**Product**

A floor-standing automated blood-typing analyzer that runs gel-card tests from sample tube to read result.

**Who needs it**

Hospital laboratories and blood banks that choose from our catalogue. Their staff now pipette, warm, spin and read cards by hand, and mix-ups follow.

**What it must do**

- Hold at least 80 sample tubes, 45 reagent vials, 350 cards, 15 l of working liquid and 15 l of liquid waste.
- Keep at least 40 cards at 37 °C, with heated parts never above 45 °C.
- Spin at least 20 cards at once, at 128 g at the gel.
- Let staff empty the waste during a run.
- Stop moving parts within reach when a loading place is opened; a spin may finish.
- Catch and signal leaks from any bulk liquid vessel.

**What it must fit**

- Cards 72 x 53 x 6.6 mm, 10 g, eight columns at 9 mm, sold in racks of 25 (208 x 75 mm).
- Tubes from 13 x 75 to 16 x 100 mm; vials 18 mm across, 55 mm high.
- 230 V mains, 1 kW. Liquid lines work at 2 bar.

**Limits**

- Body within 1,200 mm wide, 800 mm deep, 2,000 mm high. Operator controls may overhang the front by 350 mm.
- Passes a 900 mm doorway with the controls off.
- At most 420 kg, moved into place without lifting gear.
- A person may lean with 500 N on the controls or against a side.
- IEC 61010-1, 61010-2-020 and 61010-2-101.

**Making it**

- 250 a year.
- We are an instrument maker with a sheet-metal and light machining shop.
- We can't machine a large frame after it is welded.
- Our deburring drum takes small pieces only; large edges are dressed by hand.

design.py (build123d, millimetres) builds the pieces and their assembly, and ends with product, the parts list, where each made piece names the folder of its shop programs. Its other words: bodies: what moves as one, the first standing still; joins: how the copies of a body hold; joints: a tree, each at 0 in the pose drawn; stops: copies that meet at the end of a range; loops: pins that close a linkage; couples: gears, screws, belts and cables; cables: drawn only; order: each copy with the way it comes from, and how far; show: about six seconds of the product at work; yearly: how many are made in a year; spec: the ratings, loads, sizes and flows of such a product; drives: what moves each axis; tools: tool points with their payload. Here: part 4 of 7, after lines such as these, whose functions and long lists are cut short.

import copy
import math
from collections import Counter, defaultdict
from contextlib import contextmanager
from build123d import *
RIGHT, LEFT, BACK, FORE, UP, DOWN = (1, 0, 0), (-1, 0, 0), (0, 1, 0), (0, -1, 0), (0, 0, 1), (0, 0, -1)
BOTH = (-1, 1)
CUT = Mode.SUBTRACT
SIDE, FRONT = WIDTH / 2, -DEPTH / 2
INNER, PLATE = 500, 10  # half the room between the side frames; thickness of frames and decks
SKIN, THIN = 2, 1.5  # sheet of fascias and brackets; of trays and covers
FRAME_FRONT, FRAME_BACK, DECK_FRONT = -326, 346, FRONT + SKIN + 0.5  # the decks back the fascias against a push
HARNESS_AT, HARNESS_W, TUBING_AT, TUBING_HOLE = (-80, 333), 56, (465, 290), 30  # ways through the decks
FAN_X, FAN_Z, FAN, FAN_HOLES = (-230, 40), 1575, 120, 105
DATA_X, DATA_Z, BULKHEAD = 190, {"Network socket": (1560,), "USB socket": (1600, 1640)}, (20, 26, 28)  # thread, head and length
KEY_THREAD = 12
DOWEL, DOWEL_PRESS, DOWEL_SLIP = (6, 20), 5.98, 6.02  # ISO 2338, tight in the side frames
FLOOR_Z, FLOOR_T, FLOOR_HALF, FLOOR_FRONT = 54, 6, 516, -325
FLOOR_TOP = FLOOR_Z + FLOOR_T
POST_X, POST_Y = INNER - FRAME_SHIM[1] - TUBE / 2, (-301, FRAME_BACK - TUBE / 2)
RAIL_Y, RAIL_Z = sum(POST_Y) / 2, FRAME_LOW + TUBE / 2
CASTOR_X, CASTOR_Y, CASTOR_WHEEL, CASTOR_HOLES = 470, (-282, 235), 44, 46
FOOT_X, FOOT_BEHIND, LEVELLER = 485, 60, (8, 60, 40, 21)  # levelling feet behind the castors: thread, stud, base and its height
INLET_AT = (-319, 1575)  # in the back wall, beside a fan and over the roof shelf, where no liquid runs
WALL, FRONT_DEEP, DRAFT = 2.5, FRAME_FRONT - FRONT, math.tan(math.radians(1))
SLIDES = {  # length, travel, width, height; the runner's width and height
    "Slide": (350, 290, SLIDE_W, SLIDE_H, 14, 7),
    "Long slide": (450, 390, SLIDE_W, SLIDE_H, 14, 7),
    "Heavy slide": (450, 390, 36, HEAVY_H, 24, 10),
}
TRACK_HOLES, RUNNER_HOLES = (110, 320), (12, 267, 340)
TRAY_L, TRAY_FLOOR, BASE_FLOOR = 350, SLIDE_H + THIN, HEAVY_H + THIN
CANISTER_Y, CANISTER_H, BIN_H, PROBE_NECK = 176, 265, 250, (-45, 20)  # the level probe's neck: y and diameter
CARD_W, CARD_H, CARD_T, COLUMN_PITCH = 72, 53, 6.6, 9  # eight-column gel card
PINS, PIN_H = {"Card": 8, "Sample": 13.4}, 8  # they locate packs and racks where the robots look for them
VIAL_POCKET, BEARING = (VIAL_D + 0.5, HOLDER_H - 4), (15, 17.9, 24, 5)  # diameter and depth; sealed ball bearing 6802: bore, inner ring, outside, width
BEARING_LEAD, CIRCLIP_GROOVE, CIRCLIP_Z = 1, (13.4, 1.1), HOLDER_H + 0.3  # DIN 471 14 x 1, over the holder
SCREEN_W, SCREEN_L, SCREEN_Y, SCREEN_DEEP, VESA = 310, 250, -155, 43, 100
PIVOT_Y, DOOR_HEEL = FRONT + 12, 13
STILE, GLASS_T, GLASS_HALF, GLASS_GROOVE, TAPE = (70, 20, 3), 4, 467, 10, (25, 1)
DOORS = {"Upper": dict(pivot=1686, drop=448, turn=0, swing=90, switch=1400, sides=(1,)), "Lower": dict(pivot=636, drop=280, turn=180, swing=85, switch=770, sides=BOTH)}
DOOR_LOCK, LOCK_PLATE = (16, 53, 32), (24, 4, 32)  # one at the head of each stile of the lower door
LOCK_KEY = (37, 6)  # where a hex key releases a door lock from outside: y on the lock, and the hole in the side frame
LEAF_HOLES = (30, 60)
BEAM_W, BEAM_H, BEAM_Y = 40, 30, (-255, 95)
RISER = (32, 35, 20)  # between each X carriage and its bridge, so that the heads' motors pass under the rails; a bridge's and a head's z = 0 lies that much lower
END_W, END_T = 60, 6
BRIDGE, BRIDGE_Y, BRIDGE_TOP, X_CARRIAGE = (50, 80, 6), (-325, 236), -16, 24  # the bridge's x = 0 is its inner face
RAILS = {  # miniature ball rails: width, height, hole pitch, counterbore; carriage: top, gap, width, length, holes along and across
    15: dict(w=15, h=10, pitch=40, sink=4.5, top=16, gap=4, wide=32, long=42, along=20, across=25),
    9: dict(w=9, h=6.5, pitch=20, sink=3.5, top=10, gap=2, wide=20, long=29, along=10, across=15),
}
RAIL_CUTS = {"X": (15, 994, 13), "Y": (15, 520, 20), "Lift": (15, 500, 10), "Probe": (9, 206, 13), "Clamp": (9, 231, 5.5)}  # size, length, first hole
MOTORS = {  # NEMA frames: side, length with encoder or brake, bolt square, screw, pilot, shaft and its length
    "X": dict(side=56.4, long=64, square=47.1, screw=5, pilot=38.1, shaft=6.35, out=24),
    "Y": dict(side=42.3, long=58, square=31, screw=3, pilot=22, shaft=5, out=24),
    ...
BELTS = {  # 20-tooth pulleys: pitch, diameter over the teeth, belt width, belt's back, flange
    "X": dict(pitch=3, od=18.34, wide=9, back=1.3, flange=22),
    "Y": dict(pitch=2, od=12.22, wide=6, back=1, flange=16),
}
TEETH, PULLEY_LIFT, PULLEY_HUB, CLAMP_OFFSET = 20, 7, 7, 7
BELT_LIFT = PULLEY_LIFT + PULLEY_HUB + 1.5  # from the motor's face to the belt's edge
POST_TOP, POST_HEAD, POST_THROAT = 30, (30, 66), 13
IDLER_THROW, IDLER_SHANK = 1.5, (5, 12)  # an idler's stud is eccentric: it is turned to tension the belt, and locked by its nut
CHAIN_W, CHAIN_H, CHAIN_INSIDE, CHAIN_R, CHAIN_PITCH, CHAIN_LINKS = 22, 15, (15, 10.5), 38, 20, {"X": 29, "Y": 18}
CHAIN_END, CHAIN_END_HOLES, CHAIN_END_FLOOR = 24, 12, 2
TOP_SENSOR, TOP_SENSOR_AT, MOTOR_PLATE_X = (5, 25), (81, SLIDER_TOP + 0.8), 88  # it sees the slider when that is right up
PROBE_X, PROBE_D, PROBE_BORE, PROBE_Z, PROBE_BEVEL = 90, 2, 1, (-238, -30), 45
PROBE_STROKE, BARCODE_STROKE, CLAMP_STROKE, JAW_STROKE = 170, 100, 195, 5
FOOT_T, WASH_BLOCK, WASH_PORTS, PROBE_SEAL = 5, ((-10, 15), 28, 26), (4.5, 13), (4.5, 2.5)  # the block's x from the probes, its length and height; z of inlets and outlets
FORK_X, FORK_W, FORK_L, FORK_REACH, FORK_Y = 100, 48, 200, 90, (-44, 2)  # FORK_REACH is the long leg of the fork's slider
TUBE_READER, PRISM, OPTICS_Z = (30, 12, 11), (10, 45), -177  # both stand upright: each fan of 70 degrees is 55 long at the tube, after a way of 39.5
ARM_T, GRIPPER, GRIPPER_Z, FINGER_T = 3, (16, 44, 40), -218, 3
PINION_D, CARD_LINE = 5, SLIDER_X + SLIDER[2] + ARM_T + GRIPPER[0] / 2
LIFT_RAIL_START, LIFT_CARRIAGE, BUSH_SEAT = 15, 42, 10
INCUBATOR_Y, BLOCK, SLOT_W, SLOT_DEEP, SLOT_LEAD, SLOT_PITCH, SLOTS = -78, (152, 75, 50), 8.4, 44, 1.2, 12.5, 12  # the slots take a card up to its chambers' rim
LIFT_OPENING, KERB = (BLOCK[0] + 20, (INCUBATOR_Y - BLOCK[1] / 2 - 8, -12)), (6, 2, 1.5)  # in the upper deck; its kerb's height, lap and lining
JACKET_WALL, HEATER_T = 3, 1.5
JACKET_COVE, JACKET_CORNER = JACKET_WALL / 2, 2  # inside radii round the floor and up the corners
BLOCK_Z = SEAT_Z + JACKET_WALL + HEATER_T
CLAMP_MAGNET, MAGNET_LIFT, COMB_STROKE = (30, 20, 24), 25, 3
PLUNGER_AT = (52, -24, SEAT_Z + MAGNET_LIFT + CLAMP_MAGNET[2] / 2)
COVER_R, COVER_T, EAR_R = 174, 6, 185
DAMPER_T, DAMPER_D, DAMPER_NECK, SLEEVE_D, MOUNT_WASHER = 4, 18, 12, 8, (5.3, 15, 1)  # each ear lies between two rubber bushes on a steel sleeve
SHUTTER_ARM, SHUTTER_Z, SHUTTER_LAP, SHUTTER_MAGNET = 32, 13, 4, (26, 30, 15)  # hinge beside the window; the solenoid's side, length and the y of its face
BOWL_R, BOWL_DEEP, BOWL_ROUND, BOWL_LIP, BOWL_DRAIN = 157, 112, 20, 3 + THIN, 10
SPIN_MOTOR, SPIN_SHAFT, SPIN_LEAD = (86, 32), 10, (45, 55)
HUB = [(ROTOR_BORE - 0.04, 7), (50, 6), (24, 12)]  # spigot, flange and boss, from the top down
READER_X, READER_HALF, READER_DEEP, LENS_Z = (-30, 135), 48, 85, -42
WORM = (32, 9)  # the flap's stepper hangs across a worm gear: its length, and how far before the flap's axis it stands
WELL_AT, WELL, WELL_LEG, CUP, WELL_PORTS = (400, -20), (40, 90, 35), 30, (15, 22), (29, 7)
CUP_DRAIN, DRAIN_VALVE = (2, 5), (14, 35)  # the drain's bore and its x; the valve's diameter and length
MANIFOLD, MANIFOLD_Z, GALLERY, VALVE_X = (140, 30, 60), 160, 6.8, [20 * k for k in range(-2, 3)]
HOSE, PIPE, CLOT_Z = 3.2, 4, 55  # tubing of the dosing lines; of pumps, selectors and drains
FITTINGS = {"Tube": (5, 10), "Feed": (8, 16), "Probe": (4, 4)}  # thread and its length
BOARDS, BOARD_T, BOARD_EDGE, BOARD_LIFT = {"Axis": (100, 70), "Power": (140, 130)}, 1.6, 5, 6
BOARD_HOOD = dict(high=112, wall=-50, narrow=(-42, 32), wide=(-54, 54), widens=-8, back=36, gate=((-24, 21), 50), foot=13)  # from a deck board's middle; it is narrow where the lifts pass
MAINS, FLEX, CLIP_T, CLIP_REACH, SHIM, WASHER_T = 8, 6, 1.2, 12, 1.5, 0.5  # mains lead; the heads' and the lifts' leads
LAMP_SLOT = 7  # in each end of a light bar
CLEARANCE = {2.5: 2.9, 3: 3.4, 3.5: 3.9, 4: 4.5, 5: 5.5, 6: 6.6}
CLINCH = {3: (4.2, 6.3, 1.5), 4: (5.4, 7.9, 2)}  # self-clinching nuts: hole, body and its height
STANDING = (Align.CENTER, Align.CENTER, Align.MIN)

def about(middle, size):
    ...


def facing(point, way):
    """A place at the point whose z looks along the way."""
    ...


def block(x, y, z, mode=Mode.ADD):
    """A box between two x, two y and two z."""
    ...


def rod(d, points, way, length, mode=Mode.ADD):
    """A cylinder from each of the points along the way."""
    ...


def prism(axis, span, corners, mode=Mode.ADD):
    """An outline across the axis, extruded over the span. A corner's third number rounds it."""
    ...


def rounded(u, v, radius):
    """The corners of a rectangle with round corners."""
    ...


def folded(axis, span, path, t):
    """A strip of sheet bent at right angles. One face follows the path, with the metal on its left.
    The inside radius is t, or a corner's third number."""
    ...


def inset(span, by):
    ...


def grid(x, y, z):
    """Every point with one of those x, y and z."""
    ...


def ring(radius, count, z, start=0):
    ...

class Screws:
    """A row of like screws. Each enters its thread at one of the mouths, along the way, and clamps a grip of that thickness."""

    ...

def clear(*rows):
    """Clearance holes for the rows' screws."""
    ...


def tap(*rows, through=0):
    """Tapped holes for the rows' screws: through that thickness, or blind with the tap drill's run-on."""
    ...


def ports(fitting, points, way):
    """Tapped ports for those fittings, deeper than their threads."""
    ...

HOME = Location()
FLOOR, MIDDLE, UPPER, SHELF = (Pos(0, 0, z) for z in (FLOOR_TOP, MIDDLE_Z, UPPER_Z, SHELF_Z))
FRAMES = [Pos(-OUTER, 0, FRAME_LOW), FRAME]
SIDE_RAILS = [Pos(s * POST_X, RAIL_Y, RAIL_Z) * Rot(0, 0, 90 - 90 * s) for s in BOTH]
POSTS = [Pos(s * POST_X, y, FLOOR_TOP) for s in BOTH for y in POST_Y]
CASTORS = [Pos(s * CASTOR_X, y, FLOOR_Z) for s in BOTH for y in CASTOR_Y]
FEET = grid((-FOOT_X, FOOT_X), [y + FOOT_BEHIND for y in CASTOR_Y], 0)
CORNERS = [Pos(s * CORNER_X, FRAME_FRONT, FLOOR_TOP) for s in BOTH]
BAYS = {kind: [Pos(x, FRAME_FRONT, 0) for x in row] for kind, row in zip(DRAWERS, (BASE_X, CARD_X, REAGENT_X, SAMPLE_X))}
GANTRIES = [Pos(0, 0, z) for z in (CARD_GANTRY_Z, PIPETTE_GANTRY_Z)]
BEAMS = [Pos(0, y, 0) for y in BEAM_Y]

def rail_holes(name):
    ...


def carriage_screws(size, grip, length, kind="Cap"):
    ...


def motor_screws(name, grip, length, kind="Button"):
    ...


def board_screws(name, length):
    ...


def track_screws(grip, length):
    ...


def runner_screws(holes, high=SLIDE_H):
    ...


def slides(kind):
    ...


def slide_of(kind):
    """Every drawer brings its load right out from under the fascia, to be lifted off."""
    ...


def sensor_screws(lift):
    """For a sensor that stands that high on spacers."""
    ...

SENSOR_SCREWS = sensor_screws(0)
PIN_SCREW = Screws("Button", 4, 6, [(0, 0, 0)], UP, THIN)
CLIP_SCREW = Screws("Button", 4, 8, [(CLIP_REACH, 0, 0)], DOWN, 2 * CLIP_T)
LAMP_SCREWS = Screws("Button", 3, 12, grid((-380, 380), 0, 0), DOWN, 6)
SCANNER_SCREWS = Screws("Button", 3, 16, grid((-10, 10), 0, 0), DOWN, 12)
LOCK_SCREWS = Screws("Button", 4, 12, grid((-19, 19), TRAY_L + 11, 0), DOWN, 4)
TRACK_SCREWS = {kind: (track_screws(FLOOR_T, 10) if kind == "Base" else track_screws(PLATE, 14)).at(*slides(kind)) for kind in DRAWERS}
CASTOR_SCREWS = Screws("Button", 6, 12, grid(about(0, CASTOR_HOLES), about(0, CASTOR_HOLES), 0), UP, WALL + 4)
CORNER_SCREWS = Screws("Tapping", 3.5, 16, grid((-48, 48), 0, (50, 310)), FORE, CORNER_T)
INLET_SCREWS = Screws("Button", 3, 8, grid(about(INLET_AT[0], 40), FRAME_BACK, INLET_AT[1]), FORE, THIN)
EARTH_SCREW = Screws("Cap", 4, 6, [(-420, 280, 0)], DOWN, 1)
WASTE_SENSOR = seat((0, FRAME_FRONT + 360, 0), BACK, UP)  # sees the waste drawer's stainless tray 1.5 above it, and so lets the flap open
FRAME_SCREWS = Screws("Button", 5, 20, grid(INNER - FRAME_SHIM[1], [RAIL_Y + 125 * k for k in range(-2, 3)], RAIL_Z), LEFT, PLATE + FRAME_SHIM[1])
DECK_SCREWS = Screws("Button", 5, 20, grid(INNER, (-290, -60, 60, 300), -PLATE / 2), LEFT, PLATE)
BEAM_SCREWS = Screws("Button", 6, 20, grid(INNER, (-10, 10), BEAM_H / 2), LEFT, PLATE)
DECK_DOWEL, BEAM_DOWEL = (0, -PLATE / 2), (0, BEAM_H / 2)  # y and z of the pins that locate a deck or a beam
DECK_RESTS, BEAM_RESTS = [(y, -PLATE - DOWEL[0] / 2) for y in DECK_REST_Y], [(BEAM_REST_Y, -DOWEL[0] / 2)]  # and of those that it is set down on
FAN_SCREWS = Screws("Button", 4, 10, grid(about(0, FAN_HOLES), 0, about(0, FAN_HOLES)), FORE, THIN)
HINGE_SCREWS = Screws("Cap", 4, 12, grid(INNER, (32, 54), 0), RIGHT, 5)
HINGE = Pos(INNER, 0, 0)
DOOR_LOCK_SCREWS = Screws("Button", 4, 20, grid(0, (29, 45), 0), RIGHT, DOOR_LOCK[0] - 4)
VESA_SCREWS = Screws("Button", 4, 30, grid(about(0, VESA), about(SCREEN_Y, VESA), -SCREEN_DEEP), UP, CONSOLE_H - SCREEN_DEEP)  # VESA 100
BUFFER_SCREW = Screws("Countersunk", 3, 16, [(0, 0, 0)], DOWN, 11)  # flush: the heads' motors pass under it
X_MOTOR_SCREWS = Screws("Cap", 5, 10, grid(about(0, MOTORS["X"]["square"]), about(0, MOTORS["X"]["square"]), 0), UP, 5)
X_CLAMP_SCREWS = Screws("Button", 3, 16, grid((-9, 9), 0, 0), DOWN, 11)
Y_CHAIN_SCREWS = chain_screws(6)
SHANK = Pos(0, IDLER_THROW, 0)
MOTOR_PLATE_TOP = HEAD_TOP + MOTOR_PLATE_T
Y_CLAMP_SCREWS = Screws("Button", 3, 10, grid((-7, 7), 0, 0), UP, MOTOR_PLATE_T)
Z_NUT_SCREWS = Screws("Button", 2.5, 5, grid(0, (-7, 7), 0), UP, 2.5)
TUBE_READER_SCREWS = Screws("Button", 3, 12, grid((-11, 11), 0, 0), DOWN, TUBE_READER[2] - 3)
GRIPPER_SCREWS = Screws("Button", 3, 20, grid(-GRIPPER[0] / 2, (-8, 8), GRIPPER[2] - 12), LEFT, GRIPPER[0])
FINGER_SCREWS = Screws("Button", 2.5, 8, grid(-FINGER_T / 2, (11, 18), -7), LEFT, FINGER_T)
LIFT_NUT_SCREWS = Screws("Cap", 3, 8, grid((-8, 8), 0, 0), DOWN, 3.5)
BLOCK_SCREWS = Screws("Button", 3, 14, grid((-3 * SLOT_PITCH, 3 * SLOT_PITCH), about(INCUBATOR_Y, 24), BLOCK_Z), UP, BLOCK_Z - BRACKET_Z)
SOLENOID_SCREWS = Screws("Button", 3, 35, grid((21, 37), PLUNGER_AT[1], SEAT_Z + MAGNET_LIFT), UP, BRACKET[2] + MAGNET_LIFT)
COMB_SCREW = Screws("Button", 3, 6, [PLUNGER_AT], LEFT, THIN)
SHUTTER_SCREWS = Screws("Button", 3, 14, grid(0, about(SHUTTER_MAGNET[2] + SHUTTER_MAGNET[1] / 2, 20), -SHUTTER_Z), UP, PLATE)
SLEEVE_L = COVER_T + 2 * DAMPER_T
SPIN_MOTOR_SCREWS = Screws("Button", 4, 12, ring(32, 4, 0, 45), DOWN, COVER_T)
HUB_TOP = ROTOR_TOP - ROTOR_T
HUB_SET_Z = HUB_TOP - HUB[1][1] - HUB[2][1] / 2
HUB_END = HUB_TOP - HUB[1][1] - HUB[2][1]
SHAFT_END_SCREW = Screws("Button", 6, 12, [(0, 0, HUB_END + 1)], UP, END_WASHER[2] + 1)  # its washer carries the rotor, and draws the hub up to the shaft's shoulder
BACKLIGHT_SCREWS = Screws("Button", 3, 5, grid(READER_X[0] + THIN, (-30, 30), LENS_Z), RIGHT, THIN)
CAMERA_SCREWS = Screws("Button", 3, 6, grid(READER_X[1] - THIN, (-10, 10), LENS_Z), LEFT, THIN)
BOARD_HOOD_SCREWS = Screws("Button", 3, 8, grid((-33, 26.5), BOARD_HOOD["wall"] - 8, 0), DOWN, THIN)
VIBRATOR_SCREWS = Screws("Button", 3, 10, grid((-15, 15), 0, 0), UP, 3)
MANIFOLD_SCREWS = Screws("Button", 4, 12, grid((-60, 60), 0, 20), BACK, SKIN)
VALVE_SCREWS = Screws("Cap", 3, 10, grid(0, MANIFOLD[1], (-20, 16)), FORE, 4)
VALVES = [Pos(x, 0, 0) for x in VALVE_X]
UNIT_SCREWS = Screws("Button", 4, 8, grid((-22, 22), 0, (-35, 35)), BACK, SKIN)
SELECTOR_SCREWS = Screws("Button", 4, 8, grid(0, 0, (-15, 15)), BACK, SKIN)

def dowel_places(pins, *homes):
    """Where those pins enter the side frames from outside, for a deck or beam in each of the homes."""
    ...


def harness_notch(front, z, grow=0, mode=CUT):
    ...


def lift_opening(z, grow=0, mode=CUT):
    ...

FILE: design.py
def make_board_hood():
    """A wall and a roof that keep splashes and drips off a board on a deck; the leads come in between its feet."""
    high, wall, narrow, wide, widens, back, (gate, gate_high), foot = BOARD_HOOD.values()
    with BuildPart() as hood:
        folded("x", narrow, [(wall - foot, 0), (wall + THIN, 0), (wall + THIN, high - THIN), (widens, high - THIN)], THIN)
        prism("z", (high - THIN, high), [(wide[0], widens - 20, 3), (narrow[0], widens - 20), (narrow[0], widens), (wide[1], widens, 3), (wide[1], back, 3), (wide[0], back, 3)])
        prism("y", (wall - foot, wall + 2 * THIN), rounded(gate, (-10, gate_high), 4), CUT)
        clear(BOARD_HOOD_SCREWS)
    return hood.part


def make_manifold():
    """One gallery feeds five valves; under each, a second hole leads to that valve's outlet."""
    w, deep, h = MANIFOLD
    with BuildPart() as manifold:
        block(about(0, w), (0, deep), about(0, h))
        rod(GALLERY, [(-w / 2, deep / 2, 4)], RIGHT, w, CUT)
        for s in BOTH:
            ports("Feed", [(s * w / 2, deep / 2, 4)], (-s, 0, 0))
        rod(3.2, grid(VALVE_X, deep, (4, -8)), FORE, deep / 2, CUT)
        rod(4.2, grid(VALVE_X, deep / 2, -h / 2), UP, h / 2 - 6, CUT)
        ports("Tube", grid(VALVE_X, deep / 2, -h / 2), UP)
        tap(MANIFOLD_SCREWS, VALVE_SCREWS.at(*VALVES))
    return manifold.part


def board(name):
    w, l = BOARDS[name]
    with BuildPart() as laminate:
        prism("z", (0, BOARD_T), rounded(about(0, w), about(0, l), 3))
        rod(3.2, grid(about(0, w - 2 * BOARD_EDGE), about(0, l - 2 * BOARD_EDGE), 0), UP, BOARD_T, CUT)
    return laminate.part


def make_axis_board():
    return board("Axis")


def make_power_board():
    return board("Power")


# ---------------------------------------------------------------- bought units, modelled to their outside sizes

def rail_section(size, play):
    w, n, h = RAILS[size]["w"] / 2 + play, RAILS[size]["w"] / 2 - 1 + play, RAILS[size]["h"]
    half = [(w, -play), (w, h * 0.45), (n, h * 0.58), (n, h * 0.68), (w, h * 0.8), (w, h + play)]
    return half + [(-y, z) for y, z in half[::-1]]


def make_rail(name):
    size, length, _ = RAIL_CUTS[name]
    with BuildPart() as rail:
        prism("x", (0, length), rail_section(size, 0))
        with Locations(*grid(rail_holes(name), 0, RAILS[size]["h"])):
            CounterBoreHole(1.75, 3, RAILS[size]["sink"])
    return rail.part


def carriage_holes(size):
    return carriage_screws(size, 0, 0)


def make_carriage(size):
    c = RAILS[size]
    with BuildPart() as carriage:
        block(about(0, c["long"] - 12), about(0, c["wide"]), (c["gap"], c["top"]))
        block(about(0, c["long"]), about(0, c["wide"] - 1), (c["gap"], c["top"] - 0.5))  # end caps with wipers
        prism("x", about(0, c["long"]), rail_section(size, 0.15), CUT)
        tap(carriage_holes(size), through=CARRIAGE_TAP[size])
    return carriage.part


CARRIAGE_TAP = {15: 5.5, 9: 3}


def make_rail_buffer(nose):
    with BuildPart() as buffer:
        block((-nose, 7), (-10, 10), (0, BUFFER_SCREW.grip))
        block((-nose, 7), about(0, RAILS[15]["w"] + 0.2), (0, RAILS[15]["h"]), CUT)
        rod(5.8, [(0, 0, RAILS[15]["h"])], DOWN, RAILS[15]["sink"])  # its steel core stands in the rail's counterbore
        clear(BUFFER_SCREW)
    return buffer.part


def make_track(name):
    length, _, w, h, _, deep = SLIDES[name]
    with BuildPart() as track:
        block(about(0, w), (0, length), (0, h - 1))  # with the middle member
        prism("y", (0, length), runner_section(name, 0.1), CUT)
        tap(track_screws(0, 0), through=h - deep)
    return track.part


def runner_section(name, play):
    *_, h, w, deep = SLIDES[name]
    side, race = w / 2 + play, h - deep + 2.5
    half = [(side, h - deep - play), (side, race - 1.5), (side + 1.5, race), (side, race + 1.5), (side, h)]
    return half + [(-x, z) for x, z in half[::-1]]


def make_runner(name):
    length, _, _, h, _, deep = SLIDES[name]
    with BuildPart() as runner:
        prism("y", (0, length), runner_section(name, 0))
        tap(runner_screws(RUNNER_HOLES, h), through=deep)
    return runner.part


def make_motor(name):
    """A stepper's case: its face on z = 0, the shaft toward +z, the encoder or brake and the socket at the back."""
    m = MOTORS[name]
    half, corner = m["side"] / 2, 16 if name == "X" else m["side"] / 10
    with BuildPart() as motor:
        block((-half, half), (-half, half), (-m["long"], 0))
        chamfer(motor.edges().filter_by(Axis.Z), corner)
        if name == "Flap":
            block((-half - WORM[0], -half), about(-WORM[1], m["side"]), (-m["long"], 0))  # the stepper itself; the case holds its worm gear
        rod(m["pilot"], [(0, 0, 0)], UP, 1.5)
        rod(m["shaft"] + 0.2, [(0, 0, 1.5)], DOWN, 12, CUT)
        rod(m["shaft"] + 6.2, [(0, 0, -10.1)], UP, 4.2, CUT)
        block((-6, 6), (half - 4, half), (3 - m["long"], 8 - m["long"]), CUT)  # keyed socket
        if name == "X":
            prism("z", (-X_MOTOR_SCREWS.grip, 0), rounded((-half, half), (-half, half), 4))
            rod(m["shaft"] + 0.2, [(0, 0, 1.5)], DOWN, 12, CUT)
            clear(X_MOTOR_SCREWS)
        else:
            tap(motor_screws(name, 0, 0), through=MOTOR_TAP)
    return motor.part


MOTOR_TAP = 4.8


def make_shaft(name, flat=True):
    """The motor's shaft with its flat, or its lead screw."""
    m = MOTORS[name]
    with BuildPart() as shaft:
        rod(m["shaft"], [(0, 0, -10)], UP, m["out"] + 10)
        rod(m["shaft"] + 6, [(0, 0, -10)], UP, 4)  # the front bearing, which holds it both ways
        chamfer(shaft.edges().group_by(Axis.Z)[-1], 0.4)
        if flat:
            block((m["shaft"] / 2 - 0.5, m["shaft"]), (-5, 5), (3, m["out"]), CUT)
    return shaft.part


def toothed_wheel(name, z):
    b = BELTS[name]
    rod(b["flange"], grid(0, 0, (z, z + b["wide"] + 2)), UP, 1)
    rod(b["od"], [(0, 0, z + 1)], UP, b["wide"] + 1)
    rod(0.6 * b["pitch"], ring(b["od"] / 2 - 0.08 * b["pitch"], TEETH, z + 1), UP, b["wide"] + 1, CUT)


def make_pulley(name):
    with BuildPart() as pulley:
        rod(BELTS[name]["flange"], [(0, 0, 0)], UP, PULLEY_HUB)
        toothed_wheel(name, PULLEY_HUB)
        rod(MOTORS[name]["shaft"], [(0, 0, 0)], UP, 30, CUT)
        rod(3, [(0, 0, PULLEY_HUB / 2)], RIGHT, 20, CUT)
    return pulley.part


IDLER_LIFT = PULLEY_LIFT + PULLEY_HUB - END_T


def make_idler(name):
    with BuildPart() as idler:
        toothed_wheel(name, IDLER_LIFT)
        rod(6.06, [(0, 0, 0)], UP, 30, CUT)
    return idler.part


def make_idler_stud(name):
    top = IDLER_LIFT + BELTS[name]["wide"] + 3
    with BuildPart() as stud:
        rod(IDLER_SHANK[0], [SHANK.position], DOWN, IDLER_SHANK[1])
        rod(10, [(0, 0, 0)], UP, IDLER_LIFT - 0.1)
        rod(6, [(0, 0, 0)], UP, top + 0.1)
        rod(9, [(0, 0, top + 0.1)], UP, 1)
        with BuildSketch(Plane.XY.offset(top + 1.1)):
            RegularPolygon(1.5, 6, major_radius=False)
        extrude(amount=-3, mode=CUT)
    return stud.part


def make_belt(name, span):
    """The belt's back, lying on the tips of the pulleys' teeth."""
    b = BELTS[name]
    with BuildPart() as belt:
        with BuildSketch():
            SlotCenterToCenter(span, b["od"] + 2 * b["back"])
            SlotCenterToCenter(span, b["od"], mode=CUT)
        extrude(amount=-b["wide"])
    return belt.part


def make_belt_clamp(name):
    """Both ends of the belt are pressed down into its toothed slot."""
    floor, high = {"X": (BEAM_H + END_T + RISER[2] - POST_TOP, 11), "Y": (BRIDGE_TOP - MOTOR_PLATE_TOP, 12)}[name]
    with BuildPart() as clamp:
        block((-13, 13), (-CLAMP_OFFSET - 4, 5), (0, high))
        block((-13, 13), about(-CLAMP_OFFSET, BELTS[name]["back"] + 0.04), (floor - BELT_LIFT - BELTS[name]["wide"] - 0.02, high), CUT)
        if name == "X":
            clear(X_CLAMP_SCREWS)
        else:
            tap(Y_CLAMP_SCREWS)
    return clamp.part


def make_slide_nut():
    with BuildPart() as nut:
        rod(20, [(0, 0, 0)], DOWN, Z_NUT_SCREWS.grip)
        rod(9, [(0, 0, 0)], DOWN, 12)
        rod(6.1, [(0, 0, 0)], DOWN, 12, CUT)
        clear(Z_NUT_SCREWS)
    return nut.part


def make_lift_nut():
    with BuildPart() as nut:
        rod(22, [(0, 0, 0)], UP, LIFT_NUT_SCREWS.grip)
        rod(10.2, [(0, 0, 0)], DOWN, 10)
        rod(8.1, [(0, 0, -10)], UP, 20, CUT)
        clear(LIFT_NUT_SCREWS)
    return nut.part


def make_bush():
    with BuildPart() as bush:
        rod(15, [(0, 0, 0)], UP, 1)
        rod(BUSH_SEAT + 0.03, [(0, 0, 0)], DOWN, 9)
        rod(8.06, [(0, 0, 1)], DOWN, 10, CUT)
    return bush.part


def make_cable_bush(hole, length):
    """Rubber, squeezed in its hole by more than the laser strays."""
    with BuildPart() as bush:
        rod(hole + 3, [(0, 0, 0)], UP, 1)
        rod(hole + 0.5, [(0, 0, 0)], DOWN, length)
        rod(hole - 2, [(0, 0, 1)], DOWN, length + 1, CUT)
    return bush.part


def make_edge_trim(front, t):
    with BuildPart() as trim:
        for z, grow in (((-t - 1, -t), 2.5), ((-t, 0), 0), ((0, 1), 2.5)):
            harness_notch(front, z, grow, Mode.ADD)
        harness_notch(front, (-t - 1, 1), -1.5)
        block(about(HARNESS_AT[0], 2 * HARNESS_W), (FRAME_BACK - 2, FRAME_BACK + 30), (-t - 1, 1), CUT)
    return trim.part


def make_lift_kerb():
    """Keeps a spill on the upper deck out of the incubator under it."""
    high, lap, lining = KERB
    with BuildPart() as kerb:
        lift_opening((-PLATE, 0), 0, Mode.ADD)
        lift_opening((0, high), lap, Mode.ADD)
        lift_opening((-PLATE, high), -lining)
    return kerb.part


def make_cable_clip(d):
    middle = (0, -5, d / 2 + CLIP_T)
    with BuildPart() as clip:
        rod(d + 2 * CLIP_T, [middle], BACK, 10)
        block((1, CLIP_REACH + 5), (-5, 5), (0, CLIP_SCREW.grip))
        rod(d, [middle], BACK, 10, CUT)
        clear(CLIP_SCREW)
    return clip.part


def make_clinch_nut(d):
    hole, body, high = CLINCH[d]
    with BuildPart() as nut:
        rod(body, [(0, 0, 0)], UP, high)
        rod(hole, [(0, 0, 0)], DOWN, 0.9)
        rod(d, [(0, 0, high)], DOWN, high + 0.9, CUT)
    return nut.part


def make_circlip():
    inner = CIRCLIP_GROOVE[0] / 2
    with BuildPart() as clip:
        rod(2 * inner + 3.4, [(0, 0.4, 0)], UP, 1)
        prism("z", (0, 1), rounded((-5, 5), (-inner - 3.2, -4), 1))  # lugs
        rod(2 * inner, [(0, 0, 0)], UP, 1, CUT)
        block(about(0, 3.3), (-2 * inner, 0), (0, 1), CUT)
        rod(1.7, grid((-3.3, 3.3), -inner - 1.3, 0), UP, 1, CUT)
    return clip.part


def make_outer_ring():
    """With its balls and seals"""
    _, inner, outside, wide = BEARING
    with BuildPart() as race:
        rod(outside, [(0, 0, 0)], UP, wide)
        rod(inner + 0.3, [(0, 0, 0)], UP, wide, CUT)
        rod(outside - 2, grid(0, 0, (0, wide - 0.3)), UP, 0.3, CUT)
    return race.part


def make_locating_pin(kind):
    with BuildPart() as pin:
        rod(PINS[kind], [(0, 0, 0)], UP, PIN_H)
        chamfer(pin.edges().group_by(Axis.Z)[-1], 1.5)
        tap(PIN_SCREW)
    return pin.part


def make_glazing_tape(name):
    with BuildPart() as tape:
        block(about(0, TAPE[0]), (0, TAPE[1]), (-DOORS[name]["drop"], DOOR_HEEL - 1))
    return tape.part


def make_door_magnet():
    with BuildPart() as magnet:
        prism("x", (-8, 0), rounded((0, 18), (-5.5, 5.5), 1))
    return magnet.part


def make_door_lock():
    """Its pole face looks forward, at the plate on the lower door."""
    w, l, h = DOOR_LOCK
    with BuildPart() as lock:
        prism("x", (-w, 0), rounded((0, l), about(0, h), 2))
        rod(4, [(0, LOCK_KEY[0], 0)], LEFT, 6, CUT)  # its release, turned by a hex key
        with Locations(*[p * Pos(0, 0, w) for p in DOOR_LOCK_SCREWS.places]):
            CounterBoreHole(CLEARANCE[4] / 2, 4.2, w - DOOR_LOCK_SCREWS.grip)
    return lock.part


def make_lock_plate():
    w, t, h = LOCK_PLATE
    with BuildPart() as plate:
        prism("y", (-t, 0), rounded((-w, 0), about(0, h), 2))
    return plate.part


def make_sensor():
    with BuildPart() as sensor:
        prism("z", (0, SENSOR_SCREWS.grip + 2), rounded((-12, 12), (-5.5, 5.5), 1.5))
        with Locations(*[p * Pos(0, 0, SENSOR_SCREWS.grip + 2) for p in SENSOR_SCREWS.places]):
            CounterBoreHole(CLEARANCE[3] / 2, 3.2, 2)
    return sensor.part


def make_scanner(window=True):
    with BuildPart() as scanner:
        prism("z", (0, SCANNER_SCREWS.grip), rounded((-15, 15), (-8, 8), 1.5))
        if window:
            block((14, 15), (-5, 5), (3, 9), CUT)
        clear(SCANNER_SCREWS)
    return scanner.part


def make_top_sensor():
    with BuildPart() as sensor:
        rod(TOP_SENSOR[0], [(0, 0, 0)], UP, TOP_SENSOR[1])
    return sensor.part


def make_probe_seal():
    d, long = PROBE_SEAL
    with BuildPart() as seal:
        rod(d + 0.2, [(0, 0, 0)], DOWN, long)
        rod(PROBE_D - 0.1, [(0, 0, 0)], DOWN, long, CUT)
    return seal.part


def make_mirror():
    with BuildPart() as prism_mirror:
        prism("y", (-9, 9), [(0, 0), (-10, 0), (0, 10)])
    return prism_mirror.part


def make_tube_reader():
    """Its window looks along y, and its fan spreads along x."""
    l, w, h = TUBE_READER
    with BuildPart() as reader:
        prism("z", (0, h), rounded(about(0, l), about(0, w), 1.5))
        block((-6, 6), (w / 2 - 1, w / 2), (2, 8), CUT)
        with Locations(*[p * Pos(0, 0, h) for p in TUBE_READER_SCREWS.places]):
            CounterBoreHole(CLEARANCE[3] / 2, 3.1, h - TUBE_READER_SCREWS.grip)
    return reader.part


def make_fork_prism():
    """Lies on a fork's leg as its reader does, and turns the fan toward the tube."""
    side, long = PRISM
    back = FORK_Y[1] - FORK_Y[0] - TUBE_READER[1] / 2
    with BuildPart() as glass:
        prism("x", about(0, long), [(back - side, 0), (back, 0), (back, side)])
    return glass.part


def make_chain_end():
    """The channel that a drag chain's last link clips into at x = 0; the lines are tied to its tail."""
    with BuildPart() as end:
        block((-CHAIN_END, 0), about(0, CHAIN_W), (0, CHAIN_H))
        block((-CHAIN_END, 0), about(0, CHAIN_INSIDE[0]), (CHAIN_END_FLOOR, CHAIN_H), CUT)
        clear(Y_CHAIN_SCREWS)
    return end.part


def make_light_bar():
    with BuildPart() as bar:
        prism("z", (0, LAMP_SCREWS.grip), rounded((-390, 390), (-7, 7), 2))
        with BuildSketch():
            with Locations(*[p.position for p in LAMP_SCREWS.places]):
                SlotOverall(LAMP_SLOT, CLEARANCE[LAMP_SCREWS.d])
        extrude(amount=LAMP_SCREWS.grip, mode=CUT)
    return bar.part

def make_drawer_lock():
    """A permanent magnet whose pole face meets the back of the steel tray. Its hand lever frees the drawer without power."""
    y = (TRAY_L, TRAY_L + 20)
    with BuildPart() as lock:
        block((-12, 12), y, (0, 36))
        block((-25, 25), (y[0] + 4, y[1]), (0, LOCK_SCREWS.grip))
        prism("x", (-6, 6), [(y[0] + 8, 36), (y[0] + 12, 36), (y[1] - 2, 47, 1), (y[1] - 5, 48, 1)])
        clear(LOCK_SCREWS)
    return lock.part


def make_fitting(name, head, bore):
    """A screwed-in tube fitting; its thread points to -z."""
    d, length = FITTINGS[name]
    with BuildPart() as fitting:
        rod(d, [(0, 0, 0)], DOWN, length)
        rod(head, [(0, 0, 0)], UP, 10)
        rod(bore, [(0, 0, 10)], DOWN, 10 + length, CUT)
    return fitting.part


def make_gripper():
    w, l, h = GRIPPER
    with BuildPart() as gripper:
        prism("x", about(0, w), rounded(about(0, l), (0, h), 2))
        block((-5, 5), about(0, l), (0, 4), CUT)  # the jaws' guide
        rod(PINION_D + 0.2, [(0, 0, 0)], UP, 14, CUT)
        clear(GRIPPER_SCREWS)
    return gripper.part


def make_gripper_pinion():
    with BuildPart() as pinion:
        rod(PINION_D, [(0, 0, 0.2)], UP, 13.7)
    return pinion.part


def make_jaw():
    with BuildPart() as jaw:
        block((-4.9, -PINION_D / 2 - 0.1), (-4, 22), (0, 3.9))  # its rack
        block((-7, -FINGER_T / 2), (JAW_STROKE + 1.5, 22), (-12, -0.1))
        block((-4.9, -3), (JAW_STROKE + 1.5, 22), (-1, 1))
        tap(FINGER_SCREWS, through=5.5)
    return jaw.part


def make_heater():
    with BuildPart() as mat:
        prism("z", (-HEATER_T, 0), rounded(about(0, BLOCK[0] - 2), about(0, BLOCK[1] - 2), JACKET_CORNER))
        clear(BLOCK_SCREWS.within(Pos(0, INCUBATOR_Y, BLOCK_Z)))
    return mat.part


def make_clamp_magnet():
    x, y, z = PLUNGER_AT
    with BuildPart() as magnet:
        block((x - 8 - CLAMP_MAGNET[0], x - 8), about(y, CLAMP_MAGNET[1]), about(z, CLAMP_MAGNET[2]))
        rod(7.1, [(x - 8, y, z)], LEFT, 24, CUT)
        tap(SOLENOID_SCREWS, through=MOTOR_TAP)
    return magnet.part


def make_clamp_plunger():
    with BuildPart() as plunger:
        rod(7, [PLUNGER_AT], LEFT, 28)
        tap(COMB_SCREW)
    return plunger.part


def make_spin_motor():
    d, h = SPIN_MOTOR
    with BuildPart() as motor:
        rod(d, [(0, 0, 0)], DOWN, h)
        chamfer(motor.edges().group_by(Axis.Z)[0], 2)
        rod(SPIN_SHAFT + 0.2, [(0, 0, -h)], UP, 12, CUT)
        tap(SPIN_MOTOR_SCREWS)
    return motor.part


def make_spin_shaft():
    with BuildPart() as shaft:
        rod(SPIN_SHAFT, [(0, 0, HUB_END + 1)], UP, 44)
        rod(SPIN_SHAFT + 4, [(0, 0, HUB_TOP + HUB[0][1])], UP, 8.2)
        block((SPIN_SHAFT / 2 - 0.5, SPIN_SHAFT), (-5, 5), (HUB_SET_Z - 10, HUB_SET_Z + 5), CUT)
        tap(SHAFT_END_SCREW)
    return shaft.part


def make_damper():
    with BuildPart() as damper:
        rod(DAMPER_D, [(0, 0, 0)], UP, DAMPER_T)
        rod(DAMPER_NECK, [(0, 0, 0)], DOWN, COVER_T / 2 - 0.2)
        rod(SLEEVE_D, [(0, 0, DAMPER_T)], DOWN, SLEEVE_L, CUT)
    return damper.part


def make_drain_plug():
    with BuildPart() as bung:
        rod(BOWL_DRAIN + 6, [(0, 0, 0)], UP, 2)
        rod(BOWL_DRAIN + 0.5, [(0, 0, 0)], DOWN, 4)
    return bung.part


def make_shutter_magnet():
    side, long, face = SHUTTER_MAGNET
    with BuildPart() as magnet:
        prism("y", (face, face + long), rounded(about(0, side), about(0, side), 4))
        rod(5.2, [(0, face, 0)], BACK, 12, CUT)
        rod(11.2, [(0, face + 5.9, 0)], BACK, 4.2, CUT)
        tap(SHUTTER_SCREWS, through=MOTOR_TAP)
    return magnet.part


def make_shutter_shaft():
    face = SHUTTER_MAGNET[2]
    with BuildPart() as shaft:
        rod(5, [(0, face + 10, 0)], FORE, 34)
        rod(11, [(0, face + 10, 0)], FORE, 4)  # the front bearing
        block((-3, 3), (-10, face - 1), (2, 3), CUT)
    return shaft.part


def make_camera():
    x = READER_X[1] - THIN
    with BuildPart() as camera:
        block((x - 30, x), about(0, 29), about(LENS_Z, 29))
        with Locations(facing((x - 30, 0, LENS_Z), LEFT)):
            Cone(13, 20, 36, align=STANDING)
        rod(34, [(x - 66, 0, LENS_Z)], RIGHT, 2, CUT)
        tap(CAMERA_SCREWS)
    return camera.part


def make_backlight():
    x = READER_X[0] + THIN
    with BuildPart() as light:
        block((x, x + 8), about(0, 80), about(LENS_Z, 50))
        tap(BACKLIGHT_SCREWS)
    return light.part


def make_well_mount():
    with BuildPart() as mount:
        rod(15, [(0, 0, 0)], UP, WELL_LEG)
        rod(4, [(0, 0, 0)], DOWN, PLATE)
        rod(4, [(0, 0, WELL_LEG)], DOWN, 7, CUT)
    return mount.part


def make_vibrator():
    with BuildPart() as motor:
        prism("z", (-VIBRATOR_SCREWS.grip, 0), rounded((-20, 20), (-10, 10), 4))
        rod(20, [(0, 0, 0)], DOWN, 18)
        rod(3.1, [(0, 0, -18)], UP, 8, CUT)
        clear(VIBRATOR_SCREWS)
    return motor.part


def make_vibrator_mass():
    with BuildPart() as mass:
        rod(3, [(0, 0, -11)], DOWN, 14)
        rod(26, [(0, 10, -19)], DOWN, 6)  # 27 g at 10 mm swings the well through about 1 mm
    return mass.part


def make_valve():
    deep = MANIFOLD[1]
    with BuildPart() as valve:
        block((-8, 8), (deep, deep + VALVE_SCREWS.grip), (-25, 21))
        block((-8, 8), (deep, deep + 42), (-14, 10))
        clear(VALVE_SCREWS)
    return valve.part


def make_drain_valve():
    """In line: its seat is at the root of its stud, and the tube is pushed into its far end."""
    (d, long), (stud, deep) = DRAIN_VALVE, FITTINGS["Tube"]
    with BuildPart() as valve:
        rod(stud, [(0, 0, 0)], DOWN, deep)
        rod(d, [(0, 0, 0)], UP, long)
        rod(1.6, [(0, 0, 0)], DOWN, deep, CUT)
        rod(PIPE, [(0, 0, long)], DOWN, 10, CUT)
    return valve.part


def push_in_ports(points, long):
    rod(9, points, DOWN, long)
    rod(PIPE, points, DOWN, long, CUT)


def make_selector_valve():
    with BuildPart() as valve:
        block((-16, 16), (0, 30), (-25, 25))
        rod(24, [(0, 15, 25)], UP, 30)
        push_in_ports(grid((-10, 0, 10), 15, -25), 12)
        tap(SELECTOR_SCREWS)
    return valve.part


def make_pressure_sensor():
    with BuildPart() as sensor:
        rod(FITTINGS["Feed"][0], [(0, 0, 0)], DOWN, FITTINGS["Feed"][1])
        rod(19, [(0, 0, 0)], UP, 35)
    return sensor.part


def make_leak_sensor():
    with BuildPart() as sensor:
        rod(28, [(0, 0, 0)], UP, 12)
    return sensor.part


def make_pump():
    with BuildPart() as pump:
        block((-28, 28), (0, 40), (-42, 42))
        rod(42, [(0, 40, 10)], BACK, 55)
        push_in_ports(grid((-14, 14), 20, -42), 14)
        tap(UNIT_SCREWS)
    return pump.part


def make_syringe_pump():
    """The drive's case, with the valve head and the glass barrel on its face."""
    with BuildPart() as pump:
        block((-32, 32), (0, 90), (-75, 64))
        rod(30, [(0, 90, 44)], BACK, 26)
        rod(10, [(0, 104, 32)], DOWN, 52)
        rod(4.7, [(0, 104, -20)], UP, 42, CUT)
        block((-4, 4), (80, 90), (-68, -22), CUT)
        tap(UNIT_SCREWS)
    return pump.part


def make_syringe_plunger():
    with BuildPart() as plunger:
        rod(4.6, [(0, 104, -12)], DOWN, 45)
        block((-3.9, 3.9), (81, 110), (-66, -56))
    return plunger.part


def make_castor():
    top = -CASTOR_SCREWS.grip
    with BuildPart() as castor:
        prism("z", (top, -WALL), rounded((-29, 29), (-29, 29), 6))
        rod(30, [(0, 0, top)], DOWN, 3)
        block((-2.5, 2.5), (-14, 14), (top - 2, 16 - FLOOR_Z))
        rod(8, [(-12.5, 5, CASTOR_WHEEL / 2 - FLOOR_Z)], RIGHT, 25)
        rod(CASTOR_WHEEL, grid((-13, 3), 5, CASTOR_WHEEL / 2 - FLOOR_Z), RIGHT, 10)
        clear(CASTOR_SCREWS)
    return castor.part


def make_levelling_foot():
    thread_d, stud, base, high = LEVELLER
    with BuildPart() as foot:
        rod(base, [(0, 0, -high)], UP, 3.6)
        with Locations((0, 0, 3.6 - high)):
            Cone(base / 2, 9, 8, align=STANDING)
        rod(7, [(0, 0, 0)], DOWN, 10)
        with BuildSketch():
            RegularPolygon(5, 6, major_radius=False)
        extrude(amount=-5)
        rod(thread_d, [(0, 0, 0)], UP, stud)
    return foot.part


def make_hinge_barrel(barrel=16, pin=8):
    with BuildPart() as hinge:
        rod(barrel, [(0, 0, 0)], LEFT, 28)
        block((-HINGE_SCREWS.grip, 0), (0, 62), (-8, 8))
        rod(pin + 0.1, [(0, 0, 0)], LEFT, 26, CUT)
        clear(HINGE_SCREWS.within(HINGE))
    return hinge.part


def leaf_holes(side, face):
    return Screws("Button", 4, 0, grid(side * face, 0, [-z for z in LEAF_HOLES]), (-side, 0, 0), 0)


def make_hinge_leaf(side, face, pin=8, spigot=0):
    """The pin may stand out of the leaf's face as a spigot."""
    with BuildPart() as leaf:
        block((side * (face - 6), side * face), (-7, 7), (-LEAF_HOLES[1] - 10, 7))
        rod(pin, [(side * (face + spigot), 0, 0)], (-side, 0, 0), spigot + face + 25.9)
        tap(leaf_holes(side, face), through=6)
    return leaf.part


def make_key(head):
    """A key or lamp for a 12 mm hole; its head bears on z = 0."""
    with BuildPart() as key:
        rod(head, [(0, 0, 0)], UP, 2)
        chamfer(key.edges().group_by(Axis.Z)[-1], 0.8)
        rod(KEY_THREAD, [(0, 0, 0)], DOWN, 16)
    return key.part


def make_bulkhead(mouth):
    """A coupler with a socket in its head, which bears on z = 0."""
    d, head, long = BULKHEAD
    with BuildPart() as coupler:
        rod(head, [(0, 0, 0)], UP, 3)
        chamfer(coupler.edges().group_by(Axis.Z)[-1], 0.8)
        rod(d, [(0, 0, 0)], DOWN, long)
        block(about(0, mouth[0]), about(0, mouth[1]), (-9, 3), CUT)
    return coupler.part


def make_nut(d, across, height):
    with BuildPart() as nut:
        with BuildSketch():
            RegularPolygon(across / 2, 6, major_radius=False)
            Circle(d / 2, mode=CUT)
        extrude(amount=height)
    return nut.part


def make_screen():
    with BuildPart() as screen:
        prism("z", (0, 2), rounded(about(0, SCREEN_W), about(SCREEN_Y, SCREEN_L), 4))
        prism("z", (-SCREEN_DEEP, 0), rounded(about(0, SCREEN_W - 14), about(SCREEN_Y, SCREEN_L - 14), 4))
        block(about(0, SCREEN_W - 27), about(SCREEN_Y, SCREEN_L - 33), (1, 2), CUT)
        tap(VESA_SCREWS)
    return screen.part


def make_screen_glass():
    with BuildPart() as glass:
        block(about(0, SCREEN_W - 30), about(SCREEN_Y, SCREEN_L - 36), (1, 2))
    return glass.part


def make_case(size, screws):
    with BuildPart() as case:
        prism("z", (0, size[2]), rounded(about(0, size[0]), about(0, size[1]), 3))
        block(about(0, size[0] - 30), (size[1] / 2 - 10, size[1] / 2), (12, 30), CUT)  # terminals
        tap(screws)
    return case.part


def make_fan():
    with BuildPart() as fan:
        prism("y", (-25, 0), rounded(about(0, FAN), about(0, FAN), 5))
        rod(FAN - 4, [(0, 0, 0)], FORE, 25, CUT)
        rod(42, [(0, 0, 0)], FORE, 23)
        with Locations(*[Rot(0, 360 / 7 * k, 0) * Pos(38, -12, 0) * Rot(50, 0, 0) for k in range(7)]):
            Box(37, 22, 1.2)
        for strut in ((FAN, 5), (5, FAN)):
            block(about(0, strut[0]), (-2, 0), about(0, strut[1]))
        tap(FAN_SCREWS)
    return fan.part


def make_inlet():
    with BuildPart() as inlet:
        block((-24, 24), (-5, 0), (-28, 28))
        block((-13.5, 13.5), (-35, THIN + 1), (-23.5, 23.5))
        block((-11, 11), (-14, THIN + 1), (-21, -4), CUT)
        block((-10, 10), (0, THIN + 5), (8, 20))
        tap(INLET_SCREWS.within(Pos(INLET_AT[0], FRAME_BACK, INLET_AT[1])), through=7)
    return inlet.part


def make_inlet_boot():
    """Stretched over the inlet's terminals; each of its leads leaves by a tight hole."""
    with BuildPart() as boot:
        prism("y", (-41, -5), rounded((-15, 15), (-25, 25), 2))
        block((-13.2, 13.2), (-39.5, -5), (-23.2, 23.2), CUT)
        for d, z in ((MAINS, 0), (3, -10), (3, -15)):
            rod(d, [(0, -41, z)], BACK, 2, CUT)
    return boot.part


def make_earth_tag():
    with BuildPart() as tag:
        prism("z", (0, EARTH_SCREW.grip), rounded((-4.5, 16), (-4.5, 4.5), 4))
        rod(4.3, [(0, 0, 0)], UP, EARTH_SCREW.grip, CUT)
    return tag.part


def make_canister():
    with BuildPart() as can:
        for wall, mode in ((0, Mode.ADD), (2, CUT)):
            prism("z", (wall, CANISTER_H - wall), rounded(inset((-70, 70), wall), inset((-145, 145), wall), 18 - wall), mode)
        rod(50, [(0, -95, CANISTER_H - 1)], UP, 22)
        rod(44, [(0, -95, CANISTER_H - 3)], UP, 21, CUT)
        rod(PROBE_NECK[1], [(0, PROBE_NECK[0], CANISTER_H)], DOWN, 2, CUT)
    return can.part


def make_level_probe():
    """A float on a stem, under a rubber bung that holds the vent's filter."""
    with BuildPart() as probe:
        rod(28, [(0, 0, 0)], UP, 12)
        rod(PROBE_NECK[1] + 0.5, [(0, 0, 0)], DOWN, 8)
        rod(8, [(0, 0, 0)], DOWN, CANISTER_H - 10)
        rod(18, [(0, 0, 12 - CANISTER_H)], UP, 25)
        rod(3, [(7, 0, 12)], DOWN, 20, CUT)  # vent
    return probe.part


def make_waste_bin():
    with BuildPart() as waste:
        for wall, mode in ((0, Mode.ADD), (2, CUT)):
            prism("z", (wall, BIN_H), rounded(inset((-70, 70), wall), inset((-158, 158), wall), 12 - wall), mode)
    return waste.part


def make_card_pack():
    """Twenty-five cards in the rack in which they are sold."""
    with BuildPart() as pack:
        block((-104, 104), about(0, CARD_W + 3), (0, 26))
        chamfer(pack.edges().group_by(Axis.Z)[0], 1.5)
        with Locations(*grid([8.2 * k for k in range(-12, 13)], 0, 26)):
            Box(CARD_T, CARD_W, CARD_H + THIN - 26, align=STANDING)
    return pack.part


def make_vessel(d, length):
    with BuildPart() as vessel:
        rod(d, [(0, 0, 0)], UP, length)
        rod(d - 2, [(0, 0, 1.5)], UP, length, CUT)
    return vessel.part


# ---------------------------------------------------------------- how it goes together

PLACES, BODIES, SCREWS = defaultdict(list), {"cabinet": []}, {}
ORDER, JOINS, JOINTS, STOPS, COUPLES, LOOPS, DRIVES, TOOLS, CABLES = [], [], [], [], [], [], [], [], []
BENCH = [{"at": HOME, "body": "cabinet", "steps": ORDER}]


def spot(point):
    """A point of the module at hand, in the cabinet."""
    return [round(v, 3) for v in (BENCH[-1]["at"] * Pos(point)).position]


def heading(way):
    return [round(b - a, 3) for a, b in zip(spot((0, 0, 0)), spot(way))]


@contextmanager
def module(at=HOME, body=None):
    """What is put within stands in the module's place and belongs to its body."""
    BENCH.append({**BENCH[-1], "at": BENCH[-1]["at"] * at, "body": body or BENCH[-1]["body"]})
    yield
    BENCH.pop()


@contextmanager
def aside(name, way=UP, travel=60, path=None):
    """What is put within is built on a bench, and then comes in as one."""
    steps = []
    BENCH.append({**BENCH[-1], "steps": steps})
    yield
    BENCH.pop()
    move = {"path": path} if path else {"from": heading(way), "travel": travel}
    BENCH[-1]["steps"] += [{"group": name, "steps": steps}, {"put": ["@" + name], **move}]


def enter(piece, place, body=None):
    PLACES[piece].append(BENCH[-1]["at"] * place)
    name = f"{piece}-{len(PLACES[piece])}"
    BODIES.setdefault(body or BENCH[-1]["body"], []).append(name)
    return name


def step(names, way, travel):
    BENCH[-1]["steps"].append({"put": names, "from": heading(way), "travel": travel} if way else {"put": names, "in_place": "wound"})
    return names


def put(piece, place=HOME, way=UP, travel=60, body=None):
    return step([enter(piece, place, body)], way, travel)[0]


def put_all(piece, places, way=UP, travel=60):
    return step([enter(piece, place) for place in places], way, travel)


def put_unit(fixed, moving, body, place=HOME, way=UP, travel=60):
    """Both parts of a bought unit that moves."""
    return step([enter(fixed, place), enter(moving, place, body)], way, travel)


def screw(*rows, further=0):
    for row in rows:
        piece = f"{row.kind} screw {'' if row.kind == 'Tapping' else 'M'}{row.d}x{row.length}"
        SCREWS[piece] = row.kind, row.d, row.length
        by_way = defaultdict(list)
        for place in row.places:
            by_way[tuple(round(v, 4) + 0 for v in place.z_axis.direction)].append(enter(piece, place * Pos(0, 0, row.grip)))
        for way, names in by_way.items():
            step(names, way, row.length + further + 2)


def set_screw(d, length, tip, kind="Set"):
    """A set screw that comes in along -x and bears on a shaft's flat at the tip."""
    screw(Screws(kind, d, length, [tip], LEFT, length))


def joint(name, kind, on, at, axis, travel=None, **more):
    JOINTS.append({"name": name, "type": kind, "on": on, "moves": name, "at": spot(at), "axis": heading(axis), **({"range": list(travel)} if travel else {}), **more})


def drive(name, by, rated, peak, speed, **more):
    DRIVES.append({"joint": name, "by": by, "rated": rated, "peak": peak, "speed": speed, **more})


def join(kind, base, *others):
    JOINS.extend([other, base, kind] for other in others)


def fit_unit(piece, place, screws, travel=15):
    """A sensor, scanner or lamp on its seat."""
    with module(place):
        name = put(piece, travel=travel)
        screw(screws)
    return name


def fit_raised_sensor(place, piece="Home sensor", washers=False):
    lift = BOARD_LIFT + WASHER_T * washers
    row = sensor_screws(lift)
    with module(place):
        put_all("Board spacer", row.places, travel=15)
        if washers:
            put_all("Washer M3", [p * Pos(0, 0, BOARD_LIFT) for p in row.places], travel=15)
        put(piece, Pos(0, 0, lift), travel=15)
        screw(row)


def fit_clinch_nuts(sheet, t, *rows):
    """Pressed into the far side of the sheet from the rows' screws."""
    for row in rows:
        places = [p * Pos(0, 0, -t) * Rot(180, 0, 0) for p in row.places]
        join("press", sheet, *put_all(f"Clinch nut M{row.d}", places, places[0].z_axis.direction, 5))


def fit_clip(place, piece="Cable clip"):
    fit_unit(piece, place, CLIP_SCREW)


def line_deck(deck):
    join("glue", deck, put("Deck edge trim", way=BACK, travel=30))
    fit_bushes("Tubing bush", deck, [(*TUBING_AT, 0)], UP)
    return deck


def fit_board(name, place):
    row = board_screws(name, 12)
    with module(place):
        put_all("Board spacer", row.places, travel=15)
        put(f"{name} board", Pos(0, 0, BOARD_LIFT), travel=15)
        screw(row)


def fit_deck_boards(places):
    for place in places:
        fit_board("Axis", place)
        fit_unit("Board hood", place, BOARD_HOOD_SCREWS)


def fit_keys(piece, keys, face):
    places = [facing((x, face, z), FORE) for x, z in keys]
    put_all(piece, places, FORE, 20)
    put_all("Key nut", [facing((x, FRONT + SKIN, z), FORE) for x, z in keys], BACK, 18)


def fit_fittings(piece, points, way):
    return put_all(piece, [facing(p, way) for p in points], way, 18)


def fit_bushes(piece, wall, points, way):
    join("press", wall, *put_all(piece, [facing(p, way) for p in points], way, 12))


def fit_dowels(side, pins, *homes):
    places = [place for place in dowel_places(pins, *homes) if place.position.X * side > 0]
    join("press", f"Side frame-{BOTH.index(side) + 1}", *put_all("Dowel", places, (side, 0, 0), DOWEL[1] + 2))


def fix_to_frame(side, pin, row, *homes):
    """Pin and screw a deck or the beams in each of the homes to that side's frame."""
    fit_dowels(side, [pin], *homes)
    screw(row.of_side(side).at(*homes))


def fix_to_chassis(side):
    """The screws are started, the gap to the rail is measured and shimmed at each, and then they are tightened."""
    row = FRAME_SCREWS.of_side(side)
    screw(row)
    put_all("Frame shim", [Pos(p.position) * Rot(0, 0, 180 * (side < 0)) for p in row.places], travel=35)


def close_cabinet():
    """Decks and beams are fixed to the left frame, and lie on trestles until the right one is drawn up to their ends: they set the width, not the weldment."""
    beams = [gantry * beam for gantry in GANTRIES for beam in BEAMS]
    with aside("right side frame", RIGHT, 40):
        put("Side frame", FRAMES[1])
        fit_dowels(1, DECK_RESTS, MIDDLE, UPPER)
        fit_dowels(1, BEAM_RESTS, *beams)
    fix_to_frame(1, DECK_DOWEL, DECK_SCREWS, MIDDLE, UPPER)
    fix_to_frame(1, BEAM_DOWEL, BEAM_SCREWS, *beams)
    fix_to_chassis(1)


def build_chassis():
    floor = put("Chassis floor", FLOOR)
    posts = put_all("Chassis post", POSTS)
    sides = put_all("Chassis side rail", SIDE_RAILS)
    crosses = put_all("Chassis cross rail", [Pos(0, y, RAIL_Z) for y in POST_Y])
    plates = put_all("Corner plate", CORNERS, FORE)
    sills = put_all("Chassis sill", [Pos(s * CASTOR_X, 0, FLOOR_TOP) for s in BOTH])
    join("weld", floor, *posts, *sills)  # MIG fillets
    for side, sill, pair, plate in zip(sides, sills, (posts[:2], posts[2:]), plates):
        join("weld", side, *pair, *crosses)
        join("weld", sill, *pair)
        join("weld", plate, pair[0])
    put_all("Castor hood", CASTORS, DOWN)
    put_all("Castor", CASTORS, DOWN)
    screw(CASTOR_SCREWS.at(*CASTORS))
    for k, (x, y, _) in enumerate(FEET, 1):
        with aside(f"foot {k}", DOWN, 30):
            put("Levelling foot", Pos(x, y, LEVELLER[3]))
            put("Nut M8", facing((x, y, FLOOR_Z), DOWN), travel=40)
    put_all("Corner cover", CORNERS, FORE)
    screw(CORNER_SCREWS.at(*CORNERS))
    with module(FLOOR):
        put("Earth tag", EARTH_SCREW.places[0], travel=10)
        screw(EARTH_SCREW)
        fit_tracks("Base")
        fit_raised_sensor(WASTE_SENSOR, washers=True)


def fit_tracks(kind):
    put_all(f"{slide_of(kind)} track", [bay * slide for bay in BAYS[kind] for slide in slides(kind)], travel=20)
    screw(TRACK_SCREWS[kind].at(*BAYS[kind]))
    if kind != "Base":
        put_all("Drawer lock", BAYS[kind], travel=40)
        screw(LOCK_SCREWS.at(*BAYS[kind]))
